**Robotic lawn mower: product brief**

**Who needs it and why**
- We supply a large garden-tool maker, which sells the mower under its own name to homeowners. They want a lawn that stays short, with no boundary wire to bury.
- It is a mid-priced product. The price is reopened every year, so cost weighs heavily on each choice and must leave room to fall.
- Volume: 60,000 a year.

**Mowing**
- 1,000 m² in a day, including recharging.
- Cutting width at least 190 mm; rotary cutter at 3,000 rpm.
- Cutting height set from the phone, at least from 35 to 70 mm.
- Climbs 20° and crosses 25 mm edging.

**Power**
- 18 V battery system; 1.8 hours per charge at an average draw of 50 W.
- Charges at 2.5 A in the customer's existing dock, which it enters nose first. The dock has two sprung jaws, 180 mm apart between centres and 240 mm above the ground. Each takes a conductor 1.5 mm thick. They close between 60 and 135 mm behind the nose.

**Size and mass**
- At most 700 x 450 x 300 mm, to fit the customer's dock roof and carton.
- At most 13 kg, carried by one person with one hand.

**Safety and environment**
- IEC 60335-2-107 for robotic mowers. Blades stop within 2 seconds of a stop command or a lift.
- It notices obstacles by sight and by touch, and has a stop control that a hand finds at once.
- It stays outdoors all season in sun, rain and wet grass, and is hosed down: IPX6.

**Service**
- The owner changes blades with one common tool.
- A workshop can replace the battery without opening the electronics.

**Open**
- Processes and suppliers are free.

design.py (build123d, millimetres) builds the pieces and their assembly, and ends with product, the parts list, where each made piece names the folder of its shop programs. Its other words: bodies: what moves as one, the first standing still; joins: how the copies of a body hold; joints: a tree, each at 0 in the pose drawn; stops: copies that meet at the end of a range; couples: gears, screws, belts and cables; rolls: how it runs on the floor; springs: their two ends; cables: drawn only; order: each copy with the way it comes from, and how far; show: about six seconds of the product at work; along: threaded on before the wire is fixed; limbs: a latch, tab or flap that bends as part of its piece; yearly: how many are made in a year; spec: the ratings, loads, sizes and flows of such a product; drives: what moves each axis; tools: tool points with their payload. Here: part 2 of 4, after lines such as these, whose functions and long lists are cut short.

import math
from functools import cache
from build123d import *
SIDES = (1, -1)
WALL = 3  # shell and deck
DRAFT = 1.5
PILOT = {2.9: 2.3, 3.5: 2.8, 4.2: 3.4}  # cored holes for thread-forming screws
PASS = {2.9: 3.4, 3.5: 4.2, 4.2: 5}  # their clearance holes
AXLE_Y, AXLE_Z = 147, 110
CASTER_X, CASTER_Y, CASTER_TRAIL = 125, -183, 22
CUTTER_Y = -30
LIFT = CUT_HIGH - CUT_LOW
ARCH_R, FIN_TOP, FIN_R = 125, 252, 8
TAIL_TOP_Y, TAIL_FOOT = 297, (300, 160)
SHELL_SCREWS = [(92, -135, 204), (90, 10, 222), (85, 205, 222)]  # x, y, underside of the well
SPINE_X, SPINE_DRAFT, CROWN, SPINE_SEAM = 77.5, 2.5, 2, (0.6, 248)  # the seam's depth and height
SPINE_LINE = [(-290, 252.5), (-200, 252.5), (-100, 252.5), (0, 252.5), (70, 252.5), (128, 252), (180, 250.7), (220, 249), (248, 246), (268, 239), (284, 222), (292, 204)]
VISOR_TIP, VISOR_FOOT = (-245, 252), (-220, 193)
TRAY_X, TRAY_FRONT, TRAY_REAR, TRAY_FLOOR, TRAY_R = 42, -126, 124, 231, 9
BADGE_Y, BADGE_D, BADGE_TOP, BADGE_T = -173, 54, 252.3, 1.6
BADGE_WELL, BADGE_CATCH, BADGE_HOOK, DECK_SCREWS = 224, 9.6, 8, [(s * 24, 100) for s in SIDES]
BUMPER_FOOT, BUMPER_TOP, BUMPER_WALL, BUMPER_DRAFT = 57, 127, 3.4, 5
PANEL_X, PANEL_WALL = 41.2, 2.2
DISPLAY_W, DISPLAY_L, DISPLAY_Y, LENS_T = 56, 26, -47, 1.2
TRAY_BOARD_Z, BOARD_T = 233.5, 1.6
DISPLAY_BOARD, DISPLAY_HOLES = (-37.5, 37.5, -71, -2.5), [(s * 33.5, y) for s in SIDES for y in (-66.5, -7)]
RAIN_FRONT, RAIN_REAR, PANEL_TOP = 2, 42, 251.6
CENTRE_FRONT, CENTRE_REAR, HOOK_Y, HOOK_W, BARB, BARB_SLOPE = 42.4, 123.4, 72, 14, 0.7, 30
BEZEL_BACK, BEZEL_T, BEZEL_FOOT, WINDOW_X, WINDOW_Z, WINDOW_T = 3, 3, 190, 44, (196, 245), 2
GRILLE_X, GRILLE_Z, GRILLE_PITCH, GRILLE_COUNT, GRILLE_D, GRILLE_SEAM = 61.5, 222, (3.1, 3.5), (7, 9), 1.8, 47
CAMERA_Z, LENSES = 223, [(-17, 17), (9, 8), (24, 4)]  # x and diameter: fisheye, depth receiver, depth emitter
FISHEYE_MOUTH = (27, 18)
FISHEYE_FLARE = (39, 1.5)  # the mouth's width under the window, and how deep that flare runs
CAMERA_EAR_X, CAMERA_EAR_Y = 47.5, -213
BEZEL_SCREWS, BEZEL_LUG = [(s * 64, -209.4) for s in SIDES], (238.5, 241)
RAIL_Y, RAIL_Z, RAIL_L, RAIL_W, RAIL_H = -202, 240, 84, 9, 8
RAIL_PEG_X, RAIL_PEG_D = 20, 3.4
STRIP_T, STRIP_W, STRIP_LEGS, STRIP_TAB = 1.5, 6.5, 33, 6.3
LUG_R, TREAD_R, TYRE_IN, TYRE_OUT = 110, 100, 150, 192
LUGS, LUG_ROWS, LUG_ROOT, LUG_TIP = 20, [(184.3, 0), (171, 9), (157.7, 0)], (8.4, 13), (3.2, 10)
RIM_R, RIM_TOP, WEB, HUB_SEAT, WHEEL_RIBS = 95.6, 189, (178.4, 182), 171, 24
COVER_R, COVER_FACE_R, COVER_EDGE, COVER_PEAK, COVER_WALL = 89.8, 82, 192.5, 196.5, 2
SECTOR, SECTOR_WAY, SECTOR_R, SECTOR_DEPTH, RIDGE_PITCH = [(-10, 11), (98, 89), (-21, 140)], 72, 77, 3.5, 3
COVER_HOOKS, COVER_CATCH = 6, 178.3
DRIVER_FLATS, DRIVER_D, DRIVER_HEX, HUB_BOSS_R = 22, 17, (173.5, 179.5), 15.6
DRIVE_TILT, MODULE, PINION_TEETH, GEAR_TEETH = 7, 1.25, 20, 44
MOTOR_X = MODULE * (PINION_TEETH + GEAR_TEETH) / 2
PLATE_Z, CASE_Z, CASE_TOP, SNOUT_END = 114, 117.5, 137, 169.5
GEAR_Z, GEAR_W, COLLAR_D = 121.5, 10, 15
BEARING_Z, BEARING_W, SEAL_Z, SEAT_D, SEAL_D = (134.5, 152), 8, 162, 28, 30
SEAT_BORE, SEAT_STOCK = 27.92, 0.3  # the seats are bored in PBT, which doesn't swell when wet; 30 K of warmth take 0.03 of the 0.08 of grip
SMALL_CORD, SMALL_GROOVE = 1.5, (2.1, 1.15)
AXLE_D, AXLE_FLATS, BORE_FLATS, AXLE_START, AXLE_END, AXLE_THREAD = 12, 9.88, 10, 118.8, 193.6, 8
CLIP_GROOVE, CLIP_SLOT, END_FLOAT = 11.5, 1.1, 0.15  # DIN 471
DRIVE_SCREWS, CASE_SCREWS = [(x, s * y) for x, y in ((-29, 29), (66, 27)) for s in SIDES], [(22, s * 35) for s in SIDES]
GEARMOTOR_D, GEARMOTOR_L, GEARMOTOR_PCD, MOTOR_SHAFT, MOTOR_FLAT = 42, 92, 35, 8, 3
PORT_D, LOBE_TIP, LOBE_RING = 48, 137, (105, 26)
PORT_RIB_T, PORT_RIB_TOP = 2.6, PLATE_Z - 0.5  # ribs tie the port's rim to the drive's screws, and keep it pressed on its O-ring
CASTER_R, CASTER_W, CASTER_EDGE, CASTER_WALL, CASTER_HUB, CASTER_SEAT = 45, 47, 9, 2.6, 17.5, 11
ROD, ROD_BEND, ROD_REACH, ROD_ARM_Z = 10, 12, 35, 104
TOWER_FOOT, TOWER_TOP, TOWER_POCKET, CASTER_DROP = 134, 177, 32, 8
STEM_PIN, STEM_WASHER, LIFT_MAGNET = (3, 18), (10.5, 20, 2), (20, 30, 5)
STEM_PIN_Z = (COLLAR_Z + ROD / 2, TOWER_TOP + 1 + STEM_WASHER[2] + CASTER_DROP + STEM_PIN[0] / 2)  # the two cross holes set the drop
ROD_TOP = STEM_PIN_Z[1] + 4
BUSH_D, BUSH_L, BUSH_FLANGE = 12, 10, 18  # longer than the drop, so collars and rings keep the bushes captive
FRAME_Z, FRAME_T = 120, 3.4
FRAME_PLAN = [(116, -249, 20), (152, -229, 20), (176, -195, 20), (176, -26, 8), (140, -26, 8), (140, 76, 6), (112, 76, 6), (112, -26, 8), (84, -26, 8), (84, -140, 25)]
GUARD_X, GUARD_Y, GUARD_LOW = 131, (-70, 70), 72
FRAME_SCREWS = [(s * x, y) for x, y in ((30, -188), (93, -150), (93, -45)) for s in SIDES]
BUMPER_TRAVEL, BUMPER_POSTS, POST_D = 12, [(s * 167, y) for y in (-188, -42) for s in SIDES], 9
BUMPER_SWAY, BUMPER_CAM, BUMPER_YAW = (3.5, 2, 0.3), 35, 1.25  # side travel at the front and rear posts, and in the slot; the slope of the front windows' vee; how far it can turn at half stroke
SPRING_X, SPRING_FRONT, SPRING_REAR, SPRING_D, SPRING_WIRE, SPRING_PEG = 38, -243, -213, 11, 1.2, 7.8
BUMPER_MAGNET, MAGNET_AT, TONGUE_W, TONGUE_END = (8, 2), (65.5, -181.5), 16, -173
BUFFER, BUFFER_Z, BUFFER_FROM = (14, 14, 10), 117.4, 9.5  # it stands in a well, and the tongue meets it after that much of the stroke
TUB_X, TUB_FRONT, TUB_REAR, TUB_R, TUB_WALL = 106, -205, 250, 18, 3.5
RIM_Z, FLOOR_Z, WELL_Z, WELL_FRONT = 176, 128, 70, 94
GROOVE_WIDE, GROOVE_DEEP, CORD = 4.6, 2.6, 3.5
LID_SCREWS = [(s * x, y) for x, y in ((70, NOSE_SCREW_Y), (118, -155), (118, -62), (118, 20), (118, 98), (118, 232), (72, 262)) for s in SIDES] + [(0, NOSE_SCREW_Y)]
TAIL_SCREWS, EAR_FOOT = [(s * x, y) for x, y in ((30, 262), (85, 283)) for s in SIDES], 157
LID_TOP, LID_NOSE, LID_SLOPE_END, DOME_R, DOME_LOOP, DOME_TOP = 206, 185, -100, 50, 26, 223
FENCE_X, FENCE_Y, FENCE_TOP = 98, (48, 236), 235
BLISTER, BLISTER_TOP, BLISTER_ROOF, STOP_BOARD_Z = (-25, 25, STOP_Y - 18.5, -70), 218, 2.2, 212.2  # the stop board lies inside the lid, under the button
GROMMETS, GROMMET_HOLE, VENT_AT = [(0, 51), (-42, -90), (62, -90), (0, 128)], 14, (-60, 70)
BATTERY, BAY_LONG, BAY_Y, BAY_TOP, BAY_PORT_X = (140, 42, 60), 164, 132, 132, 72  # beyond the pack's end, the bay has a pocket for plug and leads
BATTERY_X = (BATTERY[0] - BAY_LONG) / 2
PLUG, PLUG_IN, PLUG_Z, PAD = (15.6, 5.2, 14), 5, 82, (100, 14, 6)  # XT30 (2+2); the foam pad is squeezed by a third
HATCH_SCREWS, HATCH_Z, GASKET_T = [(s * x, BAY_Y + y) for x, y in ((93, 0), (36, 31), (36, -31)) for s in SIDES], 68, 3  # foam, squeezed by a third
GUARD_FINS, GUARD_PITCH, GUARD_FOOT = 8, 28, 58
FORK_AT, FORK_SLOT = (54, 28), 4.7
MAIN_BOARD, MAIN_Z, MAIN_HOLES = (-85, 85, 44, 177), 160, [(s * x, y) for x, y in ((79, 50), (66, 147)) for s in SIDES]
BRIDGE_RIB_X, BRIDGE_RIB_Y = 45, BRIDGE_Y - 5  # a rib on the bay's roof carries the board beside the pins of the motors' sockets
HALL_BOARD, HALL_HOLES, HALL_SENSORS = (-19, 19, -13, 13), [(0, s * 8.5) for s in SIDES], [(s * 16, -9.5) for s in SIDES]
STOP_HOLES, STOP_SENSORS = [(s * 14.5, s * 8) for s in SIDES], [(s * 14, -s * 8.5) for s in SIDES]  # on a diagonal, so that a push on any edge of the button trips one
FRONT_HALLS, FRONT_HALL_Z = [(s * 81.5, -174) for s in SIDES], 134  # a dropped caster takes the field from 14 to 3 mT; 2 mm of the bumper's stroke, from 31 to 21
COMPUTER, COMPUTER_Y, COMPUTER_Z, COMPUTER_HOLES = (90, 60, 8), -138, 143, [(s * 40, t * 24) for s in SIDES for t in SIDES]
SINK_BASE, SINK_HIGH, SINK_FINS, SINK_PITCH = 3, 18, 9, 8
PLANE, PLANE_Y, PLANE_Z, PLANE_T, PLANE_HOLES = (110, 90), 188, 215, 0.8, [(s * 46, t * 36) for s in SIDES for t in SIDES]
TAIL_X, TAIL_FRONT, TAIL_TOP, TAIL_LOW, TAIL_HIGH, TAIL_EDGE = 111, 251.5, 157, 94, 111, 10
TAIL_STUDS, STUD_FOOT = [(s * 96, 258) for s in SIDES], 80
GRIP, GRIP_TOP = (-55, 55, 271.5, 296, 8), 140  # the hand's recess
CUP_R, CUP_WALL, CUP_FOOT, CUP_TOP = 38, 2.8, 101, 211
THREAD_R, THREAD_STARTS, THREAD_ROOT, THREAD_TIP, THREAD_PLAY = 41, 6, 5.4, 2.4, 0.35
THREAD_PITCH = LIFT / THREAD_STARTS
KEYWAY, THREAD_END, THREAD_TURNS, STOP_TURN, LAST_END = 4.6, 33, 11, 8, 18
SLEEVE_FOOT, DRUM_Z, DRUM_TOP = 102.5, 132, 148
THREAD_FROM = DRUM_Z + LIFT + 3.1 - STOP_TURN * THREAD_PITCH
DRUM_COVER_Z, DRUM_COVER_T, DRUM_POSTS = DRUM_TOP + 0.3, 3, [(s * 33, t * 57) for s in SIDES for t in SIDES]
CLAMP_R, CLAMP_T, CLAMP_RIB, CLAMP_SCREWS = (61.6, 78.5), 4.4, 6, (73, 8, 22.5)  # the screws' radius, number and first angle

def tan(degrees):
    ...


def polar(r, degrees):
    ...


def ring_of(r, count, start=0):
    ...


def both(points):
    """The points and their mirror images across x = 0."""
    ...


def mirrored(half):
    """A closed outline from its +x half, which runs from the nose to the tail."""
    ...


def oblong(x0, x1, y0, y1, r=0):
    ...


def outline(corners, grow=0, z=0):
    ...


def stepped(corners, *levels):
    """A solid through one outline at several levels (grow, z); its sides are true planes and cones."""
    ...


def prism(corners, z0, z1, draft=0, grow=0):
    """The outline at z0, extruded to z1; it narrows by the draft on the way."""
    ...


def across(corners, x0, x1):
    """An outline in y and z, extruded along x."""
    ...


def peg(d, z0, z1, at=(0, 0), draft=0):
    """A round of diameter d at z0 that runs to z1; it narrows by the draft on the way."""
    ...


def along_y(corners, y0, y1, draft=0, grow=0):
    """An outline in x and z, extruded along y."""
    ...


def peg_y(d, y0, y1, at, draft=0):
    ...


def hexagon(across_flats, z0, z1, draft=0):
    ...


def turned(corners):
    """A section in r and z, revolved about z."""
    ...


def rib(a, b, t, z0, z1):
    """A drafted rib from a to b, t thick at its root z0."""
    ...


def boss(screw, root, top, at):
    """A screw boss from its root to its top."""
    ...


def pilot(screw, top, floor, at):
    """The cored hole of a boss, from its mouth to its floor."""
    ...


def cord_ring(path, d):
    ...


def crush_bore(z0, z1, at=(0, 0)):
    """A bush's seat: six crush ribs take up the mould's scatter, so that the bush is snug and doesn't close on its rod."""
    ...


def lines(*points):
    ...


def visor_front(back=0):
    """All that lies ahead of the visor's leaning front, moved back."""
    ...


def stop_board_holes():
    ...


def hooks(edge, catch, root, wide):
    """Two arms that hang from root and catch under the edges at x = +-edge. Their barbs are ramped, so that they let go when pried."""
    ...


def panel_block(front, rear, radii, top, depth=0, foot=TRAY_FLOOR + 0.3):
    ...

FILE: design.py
CATCH_Z = TRAY_FLOOR - WALL - 0.1


def make_centre_panel():
    """It is pried off to reach the deck's rear screws."""
    with BuildPart() as panel:
        add(panel_block(CENTRE_FRONT, CENTRE_REAR, (2.5, 9), PANEL_TOP))
        add(panel_block(CENTRE_FRONT, CENTRE_REAR, (2.5, 9), PANEL_TOP - PANEL_WALL, 1.8), mode=Mode.SUBTRACT)
        add(prism(oblong(-50, 50, HOOK_Y - HOOK_W / 2 - 2, HOOK_Y + HOOK_W / 2 + 2), 225, PANEL_TOP - PANEL_WALL, 1), mode=Mode.SUBTRACT)
        add([arm.moved(Pos(0, HOOK_Y)) for arm in hooks(TRAY_X - 0.4, CATCH_Z, PANEL_TOP - 1, HOOK_W)])
    return panel.part


def visor_y(z, back=0):
    return VISOR_FOOT[0] + back - (VISOR_FOOT[0] - VISOR_TIP[0]) * (z - VISOR_FOOT[1]) / (VISOR_TIP[1] - VISOR_FOOT[1])


def window_plan():
    return oblong(-WINDOW_X, WINDOW_X, *WINDOW_Z, 1.5)


def bezel_plan():
    inner = lambda z: SPINE_X - WALL - 0.5 + (FIN_TOP + 5 - z) * tan(SPINE_DRAFT)
    top = SPINE_LINE[0][1] - WALL - 0.3
    return [(inner(BEZEL_FOOT) - 0.6, BEZEL_FOOT), (inner(top), top - CROWN), (SPINE_X / 2, top - CROWN / 4), (-SPINE_X / 2, top - CROWN / 4), (-inner(top), top - CROWN), (0.6 - inner(BEZEL_FOOT), BEZEL_FOOT)]


def fisheye_mouth():
    """Its sides flare toward the window, clear of the lens's 150 degrees."""
    (wide, high), (flared, deep), x, seat = FISHEYE_MOUTH, FISHEYE_FLARE, LENSES[0][0], BEZEL_BACK + WINDOW_T
    rims = []
    for width, back in ((flared, seat), (wide, seat + deep), (wide, seat + BEZEL_T)):
        bore = along_y(oblong(x - width / 2, x + width / 2, CAMERA_Z - high / 2, CAMERA_Z + high / 2, 7), -250, -200) & visor_front(back)
        rims.append(bore.faces().sort_by(Axis.Y)[-1].outer_wire())
    return Solid.make_loft(rims, True)


def make_bezel():
    back = BEZEL_BACK + BEZEL_T
    grille = [(s * GRILLE_X + (i - (GRILLE_COUNT[0] - 1) / 2) * GRILLE_PITCH[0], GRILLE_Z + (k - (GRILLE_COUNT[1] - 1) / 2) * GRILLE_PITCH[1]) for s in SIDES for i in range(GRILLE_COUNT[0]) for k in range(GRILLE_COUNT[1])]
    with BuildPart() as bezel:
        add(along_y(bezel_plan(), -250, -200) & visor_front(back))
        add(along_y(window_plan(), -250, -200, 0, 2) & visor_front(back + 1))
        add([peg_y(6.2, CAMERA_EAR_Y, -236, (s * CAMERA_EAR_X, CAMERA_Z), -0.6) for s in SIDES])
        add([along_y(oblong(x - 7, x + 7, BEZEL_LUG[0], BEZEL_LUG[1]), y + 3.8, -241, -0.55) for x, y in BEZEL_SCREWS])
        add(visor_front(BEZEL_BACK), mode=Mode.SUBTRACT)
        add(along_y(window_plan(), -250, -200, 0, 0.15) & visor_front(BEZEL_BACK + WINDOW_T), mode=Mode.SUBTRACT)
        add([along_y(oblong(s * GRILLE_SEAM - 0.5, s * GRILLE_SEAM + 0.5, 180, 260), -250, -200) & visor_front(BEZEL_BACK + 0.4) for s in SIDES], mode=Mode.SUBTRACT)
        add(fisheye_mouth(), mode=Mode.SUBTRACT)
        add([peg_y(d + 1, -250, -200, (x, CAMERA_Z)) for x, d in LENSES[1:]] + [peg_y(GRILLE_D, -250, -219, at) for at in grille], mode=Mode.SUBTRACT)
        add([peg_y(PILOT[2.9], CAMERA_EAR_Y, CAMERA_EAR_Y - 14, (s * CAMERA_EAR_X, CAMERA_Z), 0.55) for s in SIDES], mode=Mode.SUBTRACT)
        add([peg(PASS[2.9], 235, 245, at) for at in BEZEL_SCREWS], mode=Mode.SUBTRACT)
    return bezel.part


def make_window():
    with BuildPart() as window:
        add(along_y(window_plan(), -250, -200) & visor_front(BEZEL_BACK + WINDOW_T))
        add(visor_front(BEZEL_BACK), mode=Mode.SUBTRACT)
    return window.part


def make_camera():
    with BuildPart() as camera:
        add(along_y(oblong(-36, 36, CAMERA_Z - 12, CAMERA_Z + 12, 4), CAMERA_EAR_Y - 6, CAMERA_EAR_Y + 16))
        add(along_y(oblong(-CAMERA_EAR_X - 4.5, CAMERA_EAR_X + 4.5, CAMERA_Z - 6, CAMERA_Z + 6, 3), CAMERA_EAR_Y, CAMERA_EAR_Y + 2))
        add([peg_y(PASS[2.9], CAMERA_EAR_Y - 1, CAMERA_EAR_Y + 3, (s * CAMERA_EAR_X, CAMERA_Z)) for s in SIDES], mode=Mode.SUBTRACT)
    return camera.part


def make_camera_lenses():
    with BuildPart() as lenses:
        add(along_y(oblong(-28, 28, CAMERA_Z - 9, CAMERA_Z + 9, 3), CAMERA_EAR_Y - 6, CAMERA_EAR_Y - 7))
        for x, d in LENSES:
            tip = visor_y(CAMERA_Z - d / 2, BEZEL_BACK + WINDOW_T + 0.5)
            add([peg_y(d, CAMERA_EAR_Y - 7, tip + 0.8, (x, CAMERA_Z)), peg_y(d * 0.7, tip + 0.8, tip, (x, CAMERA_Z), 40)])
    return lenses.part


def make_contact_rail():
    """z points out of the visor's flank. Two pegs locate it and take the dock's push, and its foot is welded on by ultrasound."""
    with BuildPart() as rail:
        add(prism(oblong(-RAIL_L / 2, RAIL_L / 2, -RAIL_W / 2, RAIL_W / 2, 3), 0, RAIL_H, 5))
        add([prism(oblong(a, b, -2.4, 2.4, 1), 0, RAIL_H - 3, 5) for a, b in ((-RAIL_L / 2 + 2.5, -RAIL_PEG_X - 1.9), (1.9 - RAIL_PEG_X, RAIL_PEG_X - 1.9), (RAIL_PEG_X + 1.9, RAIL_L / 2 - 2.5))], mode=Mode.SUBTRACT)
        add([prism(oblong(x - STRIP_TAB / 2 + 0.04, x + STRIP_TAB / 2 - 0.04, -STRIP_T / 2, STRIP_T / 2), 1, RAIL_H + 1) for x in (-STRIP_LEGS, 0, STRIP_LEGS)], mode=Mode.SUBTRACT)
        add([peg(RAIL_PEG_D, 0, -WALL, (s * RAIL_PEG_X, 0), 1) for s in SIDES])
    return rail.part


def strip_plan():
    """The contact in the flat: two barbed legs catch under the rail's face, and the lead is soldered to the middle one."""
    w = STRIP_TAB / 2
    barbed, plain = [(w, 0, 0), (w, -3.15, 0), (w + 0.3, -3.15, 0), (w - 0.5, -7, 0)], [(w, 0, 0), (w, -19, 1)]
    legs = [[*((x - u, v, r) for u, v, r in edge), *((x + u, v, r) for u, v, r in reversed(edge))] for x, edge in ((-STRIP_LEGS, barbed), (0, plain), (STRIP_LEGS, barbed))]
    return [(-RAIL_L / 2, 0, 1), *(p for leg in legs for p in leg), (RAIL_L / 2, 0, 1), (RAIL_L / 2, STRIP_W, 3), (-RAIL_L / 2, STRIP_W, 3)]


def make_contact_strip():
    with BuildPart() as strip:
        add(prism(strip_plan(), 0, STRIP_T))
    return strip.part


def tail_body(depth=0):
    """The tail as a solid, with the screw wells and the recess by which the mower is carried."""
    under, end = lambda y: TAIL_LOW + depth * 1.05 + (TAIL_HIGH - TAIL_LOW) * (y - TAIL_FRONT) / (TAIL_FOOT[0] - TAIL_FRONT), TAIL_FOOT[0] + 0.2 - depth
    with BuildPart() as body:
        add(prism(oblong(-TAIL_X, TAIL_X, 200, TAIL_FOOT[0], 12), TAIL_TOP + depth, 80, 1, -depth))
        add(across([(190, TAIL_LOW - 8), (230, under(230)), (end, under(end), TAIL_EDGE - depth), (end, 170), (190, 170)], -130, 130), mode=Mode.INTERSECT)
        add([peg(10.5 + 2 * depth, EAR_FOOT - WALL + depth, 80, at, -0.7) for at in TAIL_SCREWS], mode=Mode.SUBTRACT)
        add(prism(oblong(*GRIP), GRIP_TOP + depth, 80, -0.7, depth - 1.2), mode=Mode.SUBTRACT)
    return body.part


def make_tail_cover():
    with BuildPart() as cover:
        add(tail_body())
        add(tail_body(WALL), mode=Mode.SUBTRACT)
        add(across([(150, 60), (TAIL_FRONT, 60), (TAIL_FRONT + 1.5, 170), (150, 170)], -130, 130), mode=Mode.SUBTRACT)
        add([peg(8, TAIL_LOW + 4, STUD_FOOT, at, 0.6) for at in TAIL_STUDS])  # drain spouts
        add([peg(PASS[4.2], EAR_FOOT - 5, EAR_FOOT + 1, at) for at in TAIL_SCREWS] + [peg(3.6, STUD_FOOT, TAIL_LOW + 8, at, 0.6) for at in TAIL_STUDS], mode=Mode.SUBTRACT)
    return cover.part


# ---- Drive wheels
def flatted(d, flats, z0, z1):
    """A round with two flats across y."""
    return peg(d, z0, z1) & prism(oblong(-d, d, -flats / 2, flats / 2), z0, z1)


def rim_r(z):
    return RIM_R - (z - TYRE_IN) * tan(1)


def driver_body():
    return hexagon(DRIVER_FLATS, *DRIVER_HEX).fuse(peg(DRIVER_D, HUB_SEAT, WEB[1]))


def make_wheel_hub():
    with BuildPart() as hub:
        add(turned([(0, HUB_SEAT), (HUB_BOSS_R, HUB_SEAT), (HUB_BOSS_R + 0.2, WEB[0]), (RIM_R - 4.1, WEB[0]), (RIM_R - 3.4, TYRE_IN), (RIM_R, TYRE_IN), (rim_r(RIM_TOP), RIM_TOP), (RIM_R - 3.9, RIM_TOP), (RIM_R - 4.1, WEB[1]), (0, WEB[1])]))
        add([rib(polar(HUB_BOSS_R - 1.5 if a % 60 == 15 else 45, a), polar(RIM_R - 1.5, a), 2.6, WEB[0] + 1, HUB_SEAT + 0.5 if a % 60 == 15 else TYRE_IN + 8) for a in range(15, 360, 720 // WHEEL_RIBS)])
        add([rib(polar(45, a), polar(RIM_R - 1.5, a), 2.6, WEB[0] + 1, TYRE_IN + 8) for a in range(0, 360, 720 // WHEEL_RIBS) if a % (360 // COVER_HOOKS)])
        add(turned([(44, WEB[0] + 1), (44.3, TYRE_IN + 8), (46.2, TYRE_IN + 8), (46.5, WEB[0] + 1)]))
        add(driver_body(), mode=Mode.SUBTRACT)
        add([prism(oblong(COVER_R - 4, COVER_R + 0.15, -7, 7), WEB[0] - 1, WEB[1] + 1).rotate(Axis.Z, 360 * k / COVER_HOOKS) for k in range(COVER_HOOKS)], mode=Mode.SUBTRACT)
    return hub.part


def axle_hole():
    return flatted(AXLE_D + 0.04, BORE_FLATS, GEAR_Z - 20, AXLE_END + 20)


def make_wheel_driver():
    """The hub is moulded round it. It runs right through, so that the nut clamps steel on steel."""
    with BuildPart() as driver:
        add(driver_body())
        add(axle_hole(), mode=Mode.SUBTRACT)
    return driver.part


def make_tyre():
    with BuildPart() as tyre:
        add(turned([(RIM_R, TYRE_IN), (TREAD_R - 0.3, TYRE_IN), (TREAD_R, LUG_ROWS[1][0]), (TREAD_R - 0.3, TYRE_OUT - 1), (TREAD_R - 1.3, TYRE_OUT), (RIM_R - 3.7, TYRE_OUT), (RIM_R - 3.9, RIM_TOP), (rim_r(RIM_TOP), RIM_TOP)]))
        for z, turn in LUG_ROWS:
            lug = Solid.make_loft([outline(oblong(-w / 2, w / 2, z - h / 2, z + h / 2), 0, r) for (w, h), r in ((LUG_ROOT, TREAD_R - 0.7), (LUG_TIP, LUG_R))], True).moved(Plane.YZ.location)
            add([lug.rotate(Axis.Z, turn + 360 * k / LUGS) for k in range(LUGS)])
    return tyre.part


def cover_z(r):
    return COVER_PEAK - (COVER_PEAK - COVER_EDGE) * (r / COVER_FACE_R) ** 2


def over_sector(rise):
    """All above the sloping floor of a sunk sector."""
    inner, outer = COVER_PEAK + 0.2 + rise, cover_z(SECTOR_R) - SECTOR_DEPTH + rise
    return across([(0, inner), (1.2 * SECTOR_R, inner + 1.2 * (outer - inner)), (1.2 * SECTOR_R, 210), (0, 210)], -100, 100).rotate(Axis.Z, SECTOR_WAY - 90)


def wheel_cover_body(depth=0):
    """The domed face with its raised rim and three sunk sectors."""
    at = lambda r, z: Vector(r, 0, z - depth)
    top, tip = COVER_EDGE + 1.5, COVER_R + 0.15 + BARB
    foot = [at(COVER_R - depth + 0.1, COVER_CATCH - 4)] if depth else [at(COVER_R, COVER_CATCH), at(tip, COVER_CATCH), at(tip, COVER_CATCH - 0.5), at(COVER_R - 0.5, COVER_CATCH - 3)]
    rim = [at(COVER_FACE_R + 1.5, top), at(COVER_R - 1.5, top), at(COVER_R - 0.2, top - 1.5)] if not depth else [at(COVER_R - 0.2 - depth, COVER_EDGE)]
    dome = Edge.make_three_point_arc(*(at(r, cover_z(r)) for r in (6, 45, COVER_FACE_R)))
    section = Face(Wire([dome, *lines(dome @ 1, *rim, *foot, Vector(0, 0, foot[-1].Z), at(0, cover_z(6)), dome @ 0)]))
    sunk = prism(SECTOR, 180, 204, -3, depth - 0.6) & peg(2 * (SECTOR_R + depth), 180, 204, draft=-3) & over_sector(-depth)
    if not depth:
        ridges = [turned(oblong(r - 0.7, r + 0.7, 181, 203)) for r in range(SECTOR_R - 2, 20, -RIDGE_PITCH)]
        sunk = sunk.cut(*(ridge - over_sector(0.4) for ridge in ridges))
    with BuildPart() as body:
        add(Solid.revolve(section, 360, Axis.Z))
        add([sunk.rotate(Axis.Z, a) for a in (0, 120, 240)], mode=Mode.SUBTRACT)
    return body.part


def cover_reliefs():
    """What is cut from the skirt's foot to leave the hooks."""
    gap = [(0, 0), polar(120, 4), polar(120, 360 / COVER_HOOKS - 4)]
    return [prism(gap, COVER_CATCH - 4, WEB[1], 1).rotate(Axis.Z, 360 * k / COVER_HOOKS) for k in range(COVER_HOOKS)]


def make_wheel_cover():
    with BuildPart() as cover:
        add(wheel_cover_body())
        add(wheel_cover_body(COVER_WALL), mode=Mode.SUBTRACT)
        add(cover_reliefs(), mode=Mode.SUBTRACT)
    return cover.part

# ---- Drive units
def gear_outline(module, teeth, backlash, z=0):
    """Involute teeth of 20 degrees; one stands on +x."""
    pitch, involute = module * teeth / 2, lambda a: math.tan(a) - a
    base, root, tip = pitch * math.cos(math.radians(20)), pitch - 1.25 * module, pitch + module
    half = lambda r: math.degrees((math.pi * module - backlash) / (4 * pitch) + involute(math.radians(20)) - involute(math.acos(min(base / r, 1))))
    start, edges = max(base, root), []
    radii = [start + (tip - start) * t for t in (0, 0.15, 0.4, 0.7, 1)]
    for k in range(teeth):
        at = lambda r, s, n=0: Vector(*polar(r, 360 * (k + n) / teeth + s * half(r)), z)
        edges += [Edge.make_spline([at(r, s) for r in radii]) for s in SIDES] + lines(at(tip, -1), at(tip, 1)) + lines(at(root, 1), at(root, -1, 1))
        if start > root:
            edges += lines(at(root, -1), at(start, -1)) + lines(at(start, 1), at(root, 1))
    return Wire(edges)


def gear_blank(module, teeth, backlash, z0, z1):
    return Solid.extrude(Face(gear_outline(module, teeth, backlash, z0)), (0, 0, z1 - z0))


def d_shaft(d, flat, z0, z1):
    """A round with one flat, which lies that far from the axis on +x."""
    return peg(d, z0, z1) & prism(oblong(-d, flat, -d, d), z0, z1)


def gear_holes():
    return [axle_hole(), *(peg(10, GEAR_Z - 20, GEAR_Z + 30, at) for at in ring_of(16, 6))]


def make_wheel_gear():
    with BuildPart() as gear:
        add(gear_blank(MODULE, GEAR_TEETH, 0.15, GEAR_Z, GEAR_Z + GEAR_W))
        add(gear_holes(), mode=Mode.SUBTRACT)
    return gear.part


def pinion_hole():
    return d_shaft(MOTOR_SHAFT + 0.04, MOTOR_FLAT + 0.02, GEAR_Z - 20, GEAR_Z + 30)


def make_drive_pinion():
    with BuildPart() as pinion:
        add(gear_blank(MODULE, PINION_TEETH, 0.15, GEAR_Z - 0.5, GEAR_Z + GEAR_W + 0.5).rotate(Axis.Z, 180 / PINION_TEETH))
        add(pinion_hole(), mode=Mode.SUBTRACT)
    return pinion.part


CLIP_Z = (GEAR_Z - CLIP_SLOT, BEARING_Z[1] + BEARING_W + END_FLOAT)
THREAD_Z = WEB[1] - 0.5  # short of the driver's end, so the nut (3 N m) draws the driver onto the ends of the flats


def make_axle():
    r, m = AXLE_D / 2, AXLE_THREAD / 2
    groove = lambda z: [(r, z), (CLIP_GROOVE / 2, z), (CLIP_GROOVE / 2, z + CLIP_SLOT), (r, z + CLIP_SLOT)]
    with BuildPart() as axle:
        add(turned([(0, AXLE_START), (r - 0.5, AXLE_START), (r, AXLE_START + 0.5), *groove(CLIP_Z[0]), (r, GEAR_Z + GEAR_W), (COLLAR_D / 2, GEAR_Z + GEAR_W), (COLLAR_D / 2, BEARING_Z[0]), (r, BEARING_Z[0]),
                    *groove(CLIP_Z[1]), (r, THREAD_Z - 1), (r - 0.6, THREAD_Z), (m - 0.8, THREAD_Z), (m - 0.8, THREAD_Z + 2), (m, THREAD_Z + 2), (m, AXLE_END - 0.9), (m - 0.9, AXLE_END), (0, AXLE_END)]))
        add([prism(oblong(-10, 10, s * (AXLE_FLATS / 2 + 2) - 2, s * (AXLE_FLATS / 2 + 2) + 2), *span) for s in SIDES for span in ((AXLE_START - 1, GEAR_Z + GEAR_W), (HUB_SEAT, THREAD_Z + 0.1))], mode=Mode.SUBTRACT)
    return axle.part


def case_plan():
    return [(-34, -34, 30), (8, -34, 40), (MOTOR_X + 25, -23, 20), (MOTOR_X + 25, 23, 20), (8, 34, 40), (-34, 34, 30)]


def flange_plan():
    return [(-36, -36, 7), (22, -42, 20), (73, -33, 7), (73, 33, 7), (22, 42, 20), (-36, 36, 7)]


def case_bores():
    """Diameter, mouth and shoulder of the inner and outer bearing seats, and of the seal's."""
    return [(SEAT_BORE, CASE_TOP - 3, BEARING_Z[0] + BEARING_W), (SEAT_BORE, SEAL_Z, BEARING_Z[1]), (SEAL_D, SNOUT_END, SEAL_Z)]


def moulded_gear_case():
    seats = [[(d / 2 + 0.5, mouth), (d / 2 - SEAT_STOCK + 0.08, mouth + math.copysign(0.8, floor - mouth)), (d / 2 - SEAT_STOCK, floor)] for d, mouth, floor in case_bores()]
    with BuildPart() as case:
        add(prism(flange_plan(), CASE_Z, CASE_Z + 3))
        add(prism(case_plan(), CASE_Z, CASE_TOP, 1))
        add(prism(case_plan(), CASE_Z, CASE_TOP - 3, 1, -3), mode=Mode.SUBTRACT)
        add(peg(SEAT_D + 7.6, CASE_TOP - 1, SNOUT_END, draft=0.6))
        for a in range(30, 360, 60):
            add((across([(15, CASE_TOP - 1), (31, CASE_TOP - 1), (31, CASE_TOP + 1), (18.2, CASE_TOP + 23), (15, CASE_TOP + 23)], -3, 3) & rib((0, 10), (0, 35), 2.4, CASE_TOP - 2, CASE_TOP + 30)).rotate(Axis.Z, a))
        add(turned([(0, CASE_TOP - 3), *seats[0], (12.6, BEARING_Z[0] + BEARING_W), (12.75, BEARING_Z[1]), *seats[1][::-1], *seats[2][::-1], (0, SNOUT_END)]), mode=Mode.SUBTRACT)
        add([peg(PASS[4.2], CASE_Z, CASE_Z + 3, at) for at in DRIVE_SCREWS] + [peg(PASS[2.9], CASE_Z, CASE_Z + 3, at) for at in CASE_SCREWS], mode=Mode.SUBTRACT)
    return case.part


def make_gear_case():
    """It is packed with grease."""
    with BuildPart() as case:
        add(moulded_gear_case())
        add([peg(*bore) for bore in case_bores()], mode=Mode.SUBTRACT)
    return case.part


def make_case_seal():
    return cord_ring(outline(case_plan(), -1.5, CASE_Z - SMALL_GROOVE[1] + SMALL_CORD / 2), SMALL_CORD)


def motor_holes():
    return [(MOTOR_X + x, y) for x, y in ring_of(GEARMOTOR_PCD / 2, 4, 45)]


def plate_plan():
    return [*flange_plan()[:2], (104, -31, 10), (LOBE_TIP, 0, 10), (104, 31, 10), *flange_plan()[4:]]


def make_motor_plate():
    """It closes the gear case, carries the motor, and its lobe keeps grass from behind the wheel."""
    with BuildPart() as plate:
        add(prism(plate_plan(), CASE_Z, PLATE_Z, 1))
        add(prism(case_plan(), CASE_Z, CASE_Z + 2, 3, -3.15) - prism(case_plan(), CASE_Z, CASE_Z + 2, -3, -4.5))  # pilot for the case
        add(prism(case_plan(), CASE_Z - SMALL_GROOVE[1], CASE_Z, 0, SMALL_GROOVE[0] / 2 - 1.5) - prism(case_plan(), PLATE_Z, CASE_Z, 0, -SMALL_GROOVE[0] / 2 - 1.5), mode=Mode.SUBTRACT)  # the seal's groove
        add([peg(PORT_D - 0.4, PLATE_Z, PLATE_Z - 6, (MOTOR_X, 0), 1) - peg(GEARMOTOR_D + 0.8, PLATE_Z, PLATE_Z - 6, (MOTOR_X, 0), -1), *(boss(2.9, PLATE_Z + 1, PLATE_Z - 5, at) for at in CASE_SCREWS)])
        add((prism(plate_plan(), CASE_Z, CASE_Z + 2.5, 3, -0.2) - prism(plate_plan(), CASE_Z, CASE_Z + 2.5, -3, -2.4)) & prism(oblong(78, 150, -50, 50), CASE_Z, CASE_Z + 3, 3))  # the lobe's rim and ring
        add(peg(LOBE_RING[1], CASE_Z, CASE_Z + 2.5, (LOBE_RING[0], 0), 3) - peg(LOBE_RING[1] - 4.4, CASE_Z, CASE_Z + 2.5, (LOBE_RING[0], 0), -3))
        add([peg(25.1, PLATE_Z, CASE_Z, (MOTOR_X, 0)), *(peg(4.4, PLATE_Z, CASE_Z, at) for at in motor_holes()), *(peg(PASS[4.2], PLATE_Z, CASE_Z, at) for at in DRIVE_SCREWS), *(pilot(2.9, CASE_Z, PLATE_Z - 4, at) for at in CASE_SCREWS)], mode=Mode.SUBTRACT)
    return plate.part


def make_gearmotor():
    """The mounting face lies on z = 0."""
    with BuildPart() as motor:
        add([peg(GEARMOTOR_D, 0, -46), peg(GEARMOTOR_D - 1, -46, 10 - GEARMOTOR_L), peg(GEARMOTOR_D - 4, 10 - GEARMOTOR_L, -GEARMOTOR_L), peg(25, 0, 2)])
        add([peg(MOTOR_SHAFT + 0.1, 2, -14), *(peg(4, 0, -8, at) for at in ring_of(GEARMOTOR_PCD / 2, 4, 45))], mode=Mode.SUBTRACT)
    return motor.part


def make_gearmotor_shaft():
    with BuildPart() as shaft:
        add([peg(MOTOR_SHAFT, -14, GEAR_Z - 0.5 - PLATE_Z), d_shaft(MOTOR_SHAFT, MOTOR_FLAT, 0, GEAR_Z + GEAR_W + 1 - PLATE_Z)])
    return shaft.part


# ---- Casters
def caster_body(depth=0):
    top = CASTER_W / 2 - depth
    return turned([(0, -depth), (CASTER_R - depth, -depth), (CASTER_R - 0.8 - depth, top, CASTER_EDGE - depth), (10.4 + depth, top), (10.1 + depth, CASTER_HUB - depth), (0, CASTER_HUB - depth)])


def make_caster_half():
    """Two halves are welded face to face; the pegs of each enter the holes of the other."""
    top = CASTER_W / 2
    with BuildPart() as half:
        add(caster_body())
        add(caster_body(CASTER_WALL), mode=Mode.SUBTRACT)
        add([peg(BUSH_D + 5, 0, CASTER_HUB - 1, draft=-0.6), *(rib(polar(7.5, a), polar(CASTER_R - 1.4, a), 1.9, top - 1, 0) & caster_body(1) & peg(100, 0, 30) for a in range(0, 360, 90))])
        add([peg(6, 0, top - 1, at, -0.6) for at in ring_of(32, 4)] + [peg(2.9, 0, -3, at, 2) for at in ring_of(32, 2)])
        add([peg(3, 0, top - 3, at, 0.55) for at in ring_of(32, 2, 90)] + [crush_bore(CASTER_SEAT, CASTER_HUB), peg(BUSH_D + 0.9, 0, CASTER_SEAT, draft=1)], mode=Mode.SUBTRACT)
        add([prism(oblong(19, 25, -3, 3), top - 4, top + 1).rotate(Axis.Z, a) for a in range(45, 360, 90)], mode=Mode.SUBTRACT)
        add(turned([(17.6, top - 0.5), (18.4, top - 0.5), (18.6, top + 0.1), (17.4, top + 0.1)]), mode=Mode.SUBTRACT)
    return half.part


def stem_path(side):
    """From the top of the stem down, outward, back and into the wheel."""
    return [(0, 0, ROD_TOP), (0, 0, ROD_ARM_Z), (side * ROD_REACH, 0, ROD_ARM_Z), (side * ROD_REACH, CASTER_TRAIL, CASTER_R), (-side * (CASTER_W / 2 - 0.5), CASTER_TRAIL, CASTER_R)]


def caster_stem(side):
    with BuildPart() as stem:
        with BuildLine() as path:
            FilletPolyline(*stem_path(side), radius=ROD_BEND)
        with BuildSketch(Plane.XY.offset(ROD_TOP)):
            Circle(ROD / 2)
        sweep(path=path.line)
        add([peg_y(STEM_PIN[0], -ROD, ROD, (0, z)) for z in STEM_PIN_Z], mode=Mode.SUBTRACT)
    return stem.part


def make_left_stem():
    return caster_stem(1)


def make_right_stem():
    return caster_stem(-1)


TOWERS = [(s * CASTER_X, CASTER_Y) for s in SIDES]


def spring_window(side):
    half = SPRING_D / 2 + BUMPER_SWAY[0] + 1
    return prism(oblong(side * SPRING_X - half, side * SPRING_X + half, SPRING_FRONT - 2, SPRING_REAR), FRAME_Z - 1, FRAME_Z + FRAME_T + 0.2)


def buffer_plan(x=0, y=0):
    return oblong(x - BUFFER[0] / 2, x + BUFFER[0] / 2, y, y + BUFFER[1], 1)


def make_buffer():
    with BuildPart() as buffer:
        add(prism(buffer_plan(), 0, BUFFER[2]))
    return buffer.part


def tower_rib(degrees):
    side = across([(7.5, TOWER_FOOT + 2), (17.8, TOWER_FOOT + 2), (17.5, TOWER_FOOT + 5), (10.2, TOWER_TOP - 11), (7.5, TOWER_TOP - 11)], -3, 3)
    return (side & rib((0, 5), (0, 20), 2.8, TOWER_FOOT + 1, TOWER_TOP)).rotate(Axis.Z, degrees)


SPRING_Z = BUMPER_TOP - BUMPER_WALL / 2
BUFFERS = both([(MAGNET_AT[0], TONGUE_END + BUFFER_FROM)])


def make_front_frame():
    """It carries the caster towers, and the bumper floats on it."""
    top, plan = FRAME_Z + FRAME_T, mirrored(FRAME_PLAN)
    with BuildPart() as frame:
        add(prism(plan, top, FRAME_Z - 7, 1))
        add(prism(plan, FRAME_Z, FRAME_Z - 7, -1, -2.8), mode=Mode.SUBTRACT)
        add([rib((s * a, b), (s * c, d), 2.4, FRAME_Z + 1, FRAME_Z - 7) for s in SIDES for a, b, c, d in ((0, -170, 108, -178), (142, -183, 174, -175), (123, -200, 108, -247.5), (125, -166, GUARD_X, GUARD_Y[0]), (85, -95, 175, -95), (15, -141, 15, -248))])
        add([rib((s * GUARD_X, GUARD_Y[0]), (s * GUARD_X, GUARD_Y[1]), 3, FRAME_Z + 1, GUARD_LOW) for s in SIDES])  # side guards of the blades
        for x, y in TOWERS:
            add([peg(TOWER_POCKET + 5, FRAME_Z - 7, top, (x, y), -0.6), peg(TOWER_POCKET + 5, top, TOWER_FOOT + 3.2, (x, y), 1), peg(BUSH_D + 7, TOWER_FOOT, TOWER_TOP, (x, y), 0.6)])
            add([tower_rib(a).moved(Pos(x, y)) for a in range(0, 360, 60)])
            add([peg(TOWER_POCKET + 0.4, FRAME_Z - 7, TOWER_FOOT, (x, y), 1), peg(BUSH_D - 0.4, TOWER_FOOT, TOWER_TOP, (x, y), 0.55)], mode=Mode.SUBTRACT)
            add([crush_bore(z, z + BUSH_L, (x, y)) for z in (TOWER_FOOT, TOWER_TOP - BUSH_L)], mode=Mode.SUBTRACT)
        add([peg(POST_D, top, BUMPER_TOP + 0.3, at) for at in BUMPER_POSTS] + [boss(4.2, FRAME_Z + 1, FRAME_Z - 9, at) for at in BUMPER_POSTS])
        add([peg(15, top - 1, FLOOR_Z, at, 1) for at in FRAME_SCREWS])
        for s in SIDES:
            add(prism(oblong(s * SPRING_X - 8, s * SPRING_X + 8, SPRING_REAR, SPRING_REAR + 3.6), top - 1, SPRING_Z + 6.5, 0.5))
            add(spring_window(s), mode=Mode.SUBTRACT)
            add(prism(oblong(s * SPRING_X - SPRING_PEG / 2, s * SPRING_X + SPRING_PEG / 2, SPRING_REAR - 4, SPRING_REAR + 1), SPRING_Z - 1.3, SPRING_Z + 1.3))
        for x, y in BUFFERS:
            add(prism(oblong(x - BUFFER[0] / 2 - 2.8, x + BUFFER[0] / 2 + 2.8, y + BUFFER[1] / 2, y + BUFFER[1] + 3.2, 1), top, BUFFER_Z + BUFFER[2], 1))
            add(prism(buffer_plan(x, y), FRAME_Z + 1, BUFFER_Z - 2.6, 1, 3))
            add(prism(buffer_plan(x, y), BUFFER_Z, BUFFER_Z + BUFFER[2], -1, 0.1), mode=Mode.SUBTRACT)
        add([p for at in FRAME_SCREWS for p in (peg(9.6, FLOOR_Z - 3, FRAME_Z - 8, at, -1), peg(PASS[4.2], FRAME_Z, FLOOR_Z, at))], mode=Mode.SUBTRACT)
        add([pilot(4.2, BUMPER_TOP + 1, FRAME_Z - 9, at) for at in BUMPER_POSTS], mode=Mode.SUBTRACT)
    return frame.part


# ---- Sealed chassis
TUB_PLAN = oblong(-TUB_X, TUB_X, TUB_FRONT, TUB_REAR, TUB_R)
CHANNEL = GROOVE_WIDE + 2.4  # how far the rim stands out
ON_CUTTER = Pos(0, CUTTER_Y)


def on_drive(side):
    """The frame of a drive unit: z outward along the axle, x toward its motor."""
    return Plane((0, AXLE_Y, AXLE_Z), x_dir=(0, *polar(1, DRIVE_TILT)), z_dir=(side, 0, 0)).location


def about_cutter(points):
    return [(x, y + CUTTER_Y) for x, y in points]


def bay_plan(long=BAY_LONG, x=0):
    return oblong(x - long / 2, x + long / 2, BAY_Y - BATTERY[1] / 2, BAY_Y + BATTERY[1] / 2, 4)


def tub_body(depth=0):
    """The tub as a solid: shallow over the cutter, deep for the drives, with the battery bay open from below."""
    with BuildPart() as body:
        add(prism(TUB_PLAN, RIM_Z + depth, WELL_Z + depth, DRAFT, depth * tan(DRAFT) - depth))
        add(across([(-250, 50), (WELL_FRONT + depth + 2, 50), (WELL_FRONT + depth, FLOOR_Z + depth, 5 + depth), (-250, FLOOR_Z + depth)], -130, 130), mode=Mode.SUBTRACT)
        add(prism(bay_plan(), BAY_TOP + depth, 60, -0.7, 0.4 + depth), mode=Mode.SUBTRACT)
    return body.part


def rim_ears(places, z0, z1):
    """Lugs from the rim out to screws."""
    out = []
    for x, y in places:
        root = (math.copysign(TUB_X + CHANNEL - 1, x), y) if abs(x) > TUB_X else (x, TUB_REAR + CHANNEL - 1 if y > 0 else TUB_FRONT - CHANNEL + 1)
        out.append(prism(oblong(min(x, root[0]) - 5.2, max(x, root[0]) + 5.2, min(y, root[1]) - 5.2, max(y, root[1]) + 5.2, 5), z0, z1, 1))
    return out


def front_hall_holes():
    return [(x + u, y + v) for x, y in FRONT_HALLS for u, v in HALL_HOLES]


def computer_holes():
    return [(x, y + COMPUTER_Y) for x, y in COMPUTER_HOLES]


def tub_inner_bosses():
    """Screw, place, root and top of each boss inside the tub."""
    floor = FLOOR_Z + TUB_WALL - 1
    return [*((2.9, at, floor, COMPUTER_Z) for at in computer_holes()), *((3.5, at, floor, DRUM_COVER_Z) for at in about_cutter(DRUM_POSTS)),
            *((2.9, at, floor if at[1] < WELL_FRONT else BAY_TOP + 2, MAIN_Z) for at in MAIN_HOLES)]


def drive_ports():
    return [p.moved(on_drive(s)) for s in SIDES for p in (peg(PORT_D, 95, PLATE_Z, (MOTOR_X, 0), 0), peg(PORT_D + 5, PLATE_Z - 1.5, PLATE_Z, (MOTOR_X, 0)), *(pilot(4.2, PLATE_Z, PLATE_Z - 10.5, at) for at in DRIVE_SCREWS))]


def lead_fork():
    """It grips the cutter's lead, so that the height's travel doesn't work on the plug; the lid shuts it."""
    (x, y), top = FORK_AT, LID_TOP - TUB_WALL - 1
    return rib((x - 6, y), (x + 6, y), 4, FLOOR_Z + 2, top) - prism(oblong(x - FORK_SLOT / 2, x + FORK_SLOT / 2, y - 4, y + 4), top - 7, top + 1, -0.6)


def make_tub():
    under_rim = RIM_Z - GROOVE_DEEP - TUB_WALL
    blind = [*((4.2, at, FLOOR_Z, 16) for at in FRAME_SCREWS), *((3.5, at, FLOOR_Z, 12) for at in about_cutter(ring_of(*CLAMP_SCREWS))), *((4.2, at, WELL_Z, 15) for at in HATCH_SCREWS)]
    with BuildPart() as tub:
        add(tub_body())
        add([prism(TUB_PLAN, RIM_Z, under_rim, 1, CHANNEL), *rim_ears(LID_SCREWS + TAIL_SCREWS, RIM_Z, RIM_Z - TUB_WALL), *(boss(4.2, RIM_Z - 1, EAR_FOOT, at) for at in LID_SCREWS + TAIL_SCREWS)])
        add([rib((x, TUB_REAR - 3), (x, y - 3), 2.8, RIM_Z - 1, EAR_FOOT + 1) for x, y in TAIL_SCREWS])  # gussets, since the mower is carried by its tail
        add([p.moved(on_drive(s)) for s in SIDES for p in (peg(PORT_D + 8.5, PLATE_Z, 100, (MOTOR_X, 0), -1), *(boss(4.2, 100, PLATE_Z, at) for at in DRIVE_SCREWS))])
        add([rib(at, (MOTOR_X, 0), PORT_RIB_T, 100, PORT_RIB_TOP).moved(on_drive(s)) for s in SIDES for at in DRIVE_SCREWS])
        add([rib((x, 182), (x, 240), 2.6, WELL_Z + 1, GUARD_FOOT) for x in ((k - (GUARD_FINS - 1) / 2) * GUARD_PITCH for k in range(GUARD_FINS))])
        add(tub_body(TUB_WALL), mode=Mode.SUBTRACT)
        add(prism(TUB_PLAN, RIM_Z - GROOVE_DEEP, RIM_Z + 1, 0, GROOVE_WIDE - 0.4) - prism(TUB_PLAN, RIM_Z - 5, RIM_Z + 2, 0, -0.4), mode=Mode.SUBTRACT)  # the seal's groove
        add([boss(size, root, top, at) for size, at, root, top in tub_inner_bosses()] + [boss(size, foot + 2, foot + deep + 2, at) for size, at, foot, deep in blind])
        add([rib((s * 103, y), (s * 70, y), 2, FLOOR_Z + 2, FLOOR_Z + 12) for s in SIDES for y in (-110, 25, 75)] + [rib((x, BAY_Y + 23), (x, TUB_REAR - 4), 2, WELL_Z + 2, WELL_Z + 14) for x in (-45, 0, 45)])
        add([rib((-25, y), (25, y), 2.4, FLOOR_Z + 2, MAIN_Z) for y in (61, 89)])  # behind the main board's sockets
        add(rib((-BRIDGE_RIB_X, BRIDGE_RIB_Y), (BRIDGE_RIB_X, BRIDGE_RIB_Y), 2.4, BAY_TOP + 2, MAIN_Z))
        add(lead_fork())
        add([boss(2.9, FLOOR_Z + 2, z, at) for at in front_hall_holes() for z in (FRONT_HALL_Z, FLOOR_Z - 4)])
        add([rib((end, BAY_Y + s * (BATTERY[1] / 2 - 5)), (end, BAY_Y + s * (BATTERY[1] / 2 + 2)), 2.6, BAY_TOP + 1, WELL_Z + 4) for s in SIDES for end in [BATTERY_X + BATTERY[0] / 2 + 1.6]])  # they hold the pack off the pocket
        add(peg(2 * SLEEVE_R + 14, FLOOR_Z + 2.2, FLOOR_Z + TUB_WALL + 0.1, (0, CUTTER_Y), -60), mode=Mode.SUBTRACT)
        add(sleeve().moved(ON_CUTTER))
        add(sleeve_bore().moved(ON_CUTTER), mode=Mode.SUBTRACT)
        add([pilot(size, top, max(root + 1, top - 11 * PILOT[size]), at) for size, at, root, top in tub_inner_bosses()] + [pilot(size, foot, foot + deep, at) for size, at, foot, deep in blind], mode=Mode.SUBTRACT)
        add([pilot(4.2, RIM_Z, EAR_FOOT + 2, at) for at in LID_SCREWS] + [pilot(4.2, EAR_FOOT, RIM_Z - 2, at) for at in TAIL_SCREWS] + drive_ports(), mode=Mode.SUBTRACT)
        add([peg(18, BAY_TOP - 1, BAY_TOP + 4, (BAY_PORT_X, BAY_Y)), *(pilot(2.9, FRONT_HALL_Z, FRONT_HALL_Z - 8.5, at) for at in front_hall_holes())], mode=Mode.SUBTRACT)
    return tub.part


SLEEVE_R = THREAD_R + 0.25


def sleeve():
    return turned([(0, SLEEVE_FOOT), (SLEEVE_R + 2.8, SLEEVE_FOOT), (SLEEVE_R + 3.1, FLOOR_Z + 1), (SLEEVE_R + 3, DRUM_Z), (0, DRUM_Z)])


def sleeve_bore():
    """The cup's guide, with two keys; it is narrowest at its foot, furthest from the upper guide."""
    keys = [prism(oblong(-KEYWAY / 2 + 0.15, KEYWAY / 2 - 0.15, CUP_R + 0.25, 50), SLEEVE_FOOT - 1, DRUM_Z + 1, 0.5).rotate(Axis.Z, a) for a in (0, 180)]
    return peg(2 * SLEEVE_R, SLEEVE_FOOT - 1, DRUM_Z + 1, draft=-0.5).cut(*keys)


def make_main_seal():
    return cord_ring(outline(TUB_PLAN, GROOVE_WIDE / 2 - 0.4, RIM_Z - GROOVE_DEEP + CORD / 2), CORD)


def lid_z(y):
    return min(LID_TOP, LID_NOSE + (LID_TOP - LID_NOSE) * (y - TUB_FRONT) / (LID_SLOPE_END - TUB_FRONT))


def lid_body(depth=0):
    with BuildPart() as body:
        add(prism(TUB_PLAN, RIM_Z - depth, LID_TOP - depth, 3, -depth))
        add(across([(-230, lid_z(-230) - depth), (LID_SLOPE_END, LID_TOP - depth), (LID_SLOPE_END, 230), (-230, 230)], -130, 130), mode=Mode.SUBTRACT)
        dome = oblong(-DOME_R, DOME_R + DOME_LOOP, CUTTER_Y - DOME_R, CUTTER_Y + DOME_R, DOME_R - 6)  # over the cup and the loop of its lead
        add(stepped(dome, (2 - depth, 190), (-depth, DOME_TOP - 3 - depth / 2), (-3 - depth / 2, DOME_TOP - depth)))
        add(prism(oblong(*BLISTER, 7), BLISTER_TOP - depth * BLISTER_ROOF / TUB_WALL, 190, -2, -depth))
    return body.part


def lid_posts():
    return [*((4.2, (x, y), z) for x, y, z in both(SHELL_SCREWS)), *((4.2, at, TRAY_FLOOR - WALL) for at in DECK_SCREWS), (4.2, (0, BADGE_Y), BADGE_WELL), *((2.9, (x, y + PLANE_Y), PLANE_Z) for x, y in PLANE_HOLES)]


def make_lid():
    seat = STOP_BOARD_Z + BOARD_T
    with BuildPart() as lid:
        add(lid_body())
        add([prism(TUB_PLAN, RIM_Z, RIM_Z + TUB_WALL, 1, CHANNEL), *rim_ears(LID_SCREWS, RIM_Z, RIM_Z + TUB_WALL)])
        add([rib((s * (TUB_X - 2.5), y), (s * (TUB_X + CHANNEL - 1), y), 2.4, RIM_Z + 1, LID_TOP - 2) for s in SIDES for y in (-20, 60, 86, 110, 186, 200)])
        add([rib((s * FENCE_X, FENCE_Y[0]), (s * FENCE_X, FENCE_Y[1]), 2.2, LID_TOP - 1, FENCE_TOP) for s in SIDES])  # splash walls in the wheel arches
        add([rib((s * FENCE_X, y), (s * (TUB_X - 2.2), y), 2.2, LID_TOP - 1, FENCE_TOP) for s in SIDES for y in (60, 86, 110, 186, 200)])
        add(lid_body(TUB_WALL), mode=Mode.SUBTRACT)
        for size, at, top in lid_posts():
            roof_z, floor = lid_z(at[1]) - 1.5, min(lid_z(at[1]), top - 16 if size > 3 else top)
            add([boss(size, roof_z, top, at), *([boss(size, roof_z, floor - 2, at)] if floor < roof_z else [])])
            add(pilot(size, top, min(floor, top - 10), at), mode=Mode.SUBTRACT)
        add([boss(2.9, BLISTER_TOP - 1, z, at) for at in stop_board_holes() for z in (seat, seat + 10.6)])
        add([pilot(2.9, seat, seat + 8.6, at) for at in stop_board_holes()], mode=Mode.SUBTRACT)
        add([peg(PASS[4.2], RIM_Z, RIM_Z + TUB_WALL, at) for at in LID_SCREWS] + [peg(GROMMET_HOLE, LID_TOP - 4, LID_TOP + 1, at) for at in GROMMETS] + [peg(12, LID_TOP - 4, LID_TOP + 1, VENT_AT)], mode=Mode.SUBTRACT)
    return lid.part


HATCH_HALF = 37


def hatch_plan():
    return oblong(-HATCH_SCREWS[0][0] - 6, HATCH_SCREWS[0][0] + 6, BAY_Y - HATCH_HALF, BAY_Y + HATCH_HALF, 8)


def make_hatch():
    with BuildPart() as hatch:
        add(prism(hatch_plan(), HATCH_Z, HATCH_Z - 3, 2))
        add([peg(8, HATCH_Z, WELL_Z, at, 2) for at in HATCH_SCREWS])
        add(prism(bay_plan(), HATCH_Z, BAY_TOP - BATTERY[2] - 0.8, 1, 0.8) - prism(bay_plan(), HATCH_Z, BAY_TOP, -1, -1.4))  # pilot, and the battery's stop in a jolt
        add([peg(PASS[4.2], HATCH_Z - 3, WELL_Z, at) for at in HATCH_SCREWS], mode=Mode.SUBTRACT)
    return hatch.part


GASKET_GROW = (1.3, 5.7)


def make_hatch_gasket():
    with BuildPart() as gasket:
        add(prism(bay_plan(), 0, GASKET_T, 0, GASKET_GROW[1]))
        add(prism(bay_plan(), 0, GASKET_T, 0, GASKET_GROW[0]), mode=Mode.SUBTRACT)
    return gasket.part


def pad_plan():
    return oblong(-PAD[0] / 2, PAD[0] / 2, -PAD[1] / 2, PAD[1] / 2, 3)


def make_battery_pad():
    with BuildPart() as pad:
        add(prism(pad_plan(), 0, PAD[2]))
    return pad.part


PLUG_X = BATTERY_X + BATTERY[0] / 2 - PLUG_IN


def plug_body(grow=0):
    wide, thick, long = PLUG
    keyed = [(BAY_Y - wide / 2, PLUG_Z - thick / 2, 0.5), (BAY_Y + wide / 2, PLUG_Z - thick / 2, 2), (BAY_Y + wide / 2, PLUG_Z + thick / 2, 2), (BAY_Y - wide / 2, PLUG_Z + thick / 2, 0.5)]
    return prism(keyed, PLUG_X, PLUG_X + long, 0, grow).moved(Plane.YZ.location)


def make_battery_plug():
    with BuildPart() as plug:
        add(plug_body())
    return plug.part


def make_battery():
    with BuildPart() as pack:
        add(prism(bay_plan(BATTERY[0], BATTERY_X), BAY_TOP - BATTERY[2], BAY_TOP))
        fillet(pack.edges().group_by(Axis.Z)[-1], 2)
        add(plug_body(-0.03), mode=Mode.SUBTRACT)
    return pack.part


def board(extent, holes):
    with BuildPart() as bare:
        add(prism(oblong(*extent, 3), 0, BOARD_T))
        add([peg(3.2, 0, BOARD_T, at) for at in holes], mode=Mode.SUBTRACT)
    return bare.part


def make_main_board():
    return board(MAIN_BOARD, MAIN_HOLES)


def make_hall_board():
    return board(HALL_BOARD, HALL_HOLES)


def make_stop_board():
    return board(HALL_BOARD, STOP_HOLES)


def make_display_board():
    return board(DISPLAY_BOARD, DISPLAY_HOLES)


def make_display():
    with BuildPart() as display:
        add(prism(oblong(-DISPLAY_W / 2 - 1, DISPLAY_W / 2 + 1, -DISPLAY_L / 2, DISPLAY_L / 2), 0, 4))
    return display.part

def make_computer():
    """A board on z = 0 with its shield can, plugs and four spacers."""
    w, l, h = COMPUTER
    with BuildPart() as module:
        add(prism(oblong(-w / 2, w / 2, -l / 2, l / 2, 3), 0, BOARD_T))
        add([prism(oblong(-24, 24, -20, 16, 1), BOARD_T, h), *(prism(oblong(x - 8, x + 8, l / 2 - 7, l / 2), BOARD_T, 6) for x in (-20, 0, 20)), *(peg(6, BOARD_T, h, at) for at in COMPUTER_HOLES)])
        add([peg(3.2, 0, h, at) for at in COMPUTER_HOLES], mode=Mode.SUBTRACT)
    return module.part


def sink_section():
    fins = [(k - (SINK_FINS - 1) / 2) * SINK_PITCH for k in range(SINK_FINS)]
    return [(-COMPUTER[0] / 2, 0), (COMPUTER[0] / 2, 0), (COMPUTER[0] / 2, SINK_BASE), *(p for x in reversed(fins) for p in ((x + 1, SINK_BASE), (x + 0.7, SINK_HIGH), (x - 0.7, SINK_HIGH), (x - 1, SINK_BASE))), (-COMPUTER[0] / 2, SINK_BASE)]


def make_heat_sink():
    with BuildPart() as sink:
        add(along_y(sink_section(), -COMPUTER[1] / 2, COMPUTER[1] / 2))
        add([peg(3.4, 0, SINK_BASE, at) for at in COMPUTER_HOLES], mode=Mode.SUBTRACT)
    return sink.part


def make_ground_plane():
    with BuildPart() as plane:
        add(prism(oblong(-PLANE[0] / 2, PLANE[0] / 2, -PLANE[1] / 2, PLANE[1] / 2, 6), 0, PLANE_T))
        add([peg(3.4, 0, PLANE_T, at) for at in PLANE_HOLES], mode=Mode.SUBTRACT)
    return plane.part


def make_receiver():
    with BuildPart() as receiver:
        add([prism(oblong(-30, 30, -28, 28, 4), 0, 7), prism(oblong(-20, 20, -20, 20, 3), 7, 12), prism(oblong(-14, 14, -14, 14, 2), 12, 16)])
    return receiver.part


# ---- Height unit and cutter, about the cutter's axis
def helix_z(degrees, turn=0):
    """The middle of a thread of the cup, right-handed."""
    return THREAD_FROM + turn * THREAD_PITCH + LIFT * (degrees - 90) / 360


def thread_piece(x0, x1):
    """A length of the cup's thread between two planes of x, on the +y side."""
    wires = []
    for k in range(9):
        x, ends = x0 + (x1 - x0) * k / 8, []
        for r in (CUP_R - 0.5, THREAD_R):
            wide = THREAD_TIP + (THREAD_ROOT - THREAD_TIP) * (THREAD_R - r) / (THREAD_R - CUP_R)
            a = math.degrees(math.acos(x / r))
            ends.append([Vector(*polar(r, a), helix_z(a) + s * wide / 2) for s in SIDES])
        wires.append(Wire(lines(ends[0][0], ends[1][0], ends[1][1], ends[0][1], ends[0][0])))
    return Solid.make_loft(wires)


def home_block():
    """It ends a groove. At the top of the travel a lug of the drum butts on it, with no load along the axis; the encoder is zeroed there at each start."""
    end = lug_middle() - LUG_SPAN / 2 - 0.1
    face, z = end % 60 + 60, helix_z(end - 5, 0.5)
    heel = polar(CUP_R - 1, face - 13)
    return prism([polar(CUP_R - 1, face), heel, (heel[0] - 0.2, heel[1] + 4), polar(THREAD_R - 0.3, face)], z - 3.6, z + 3.6)
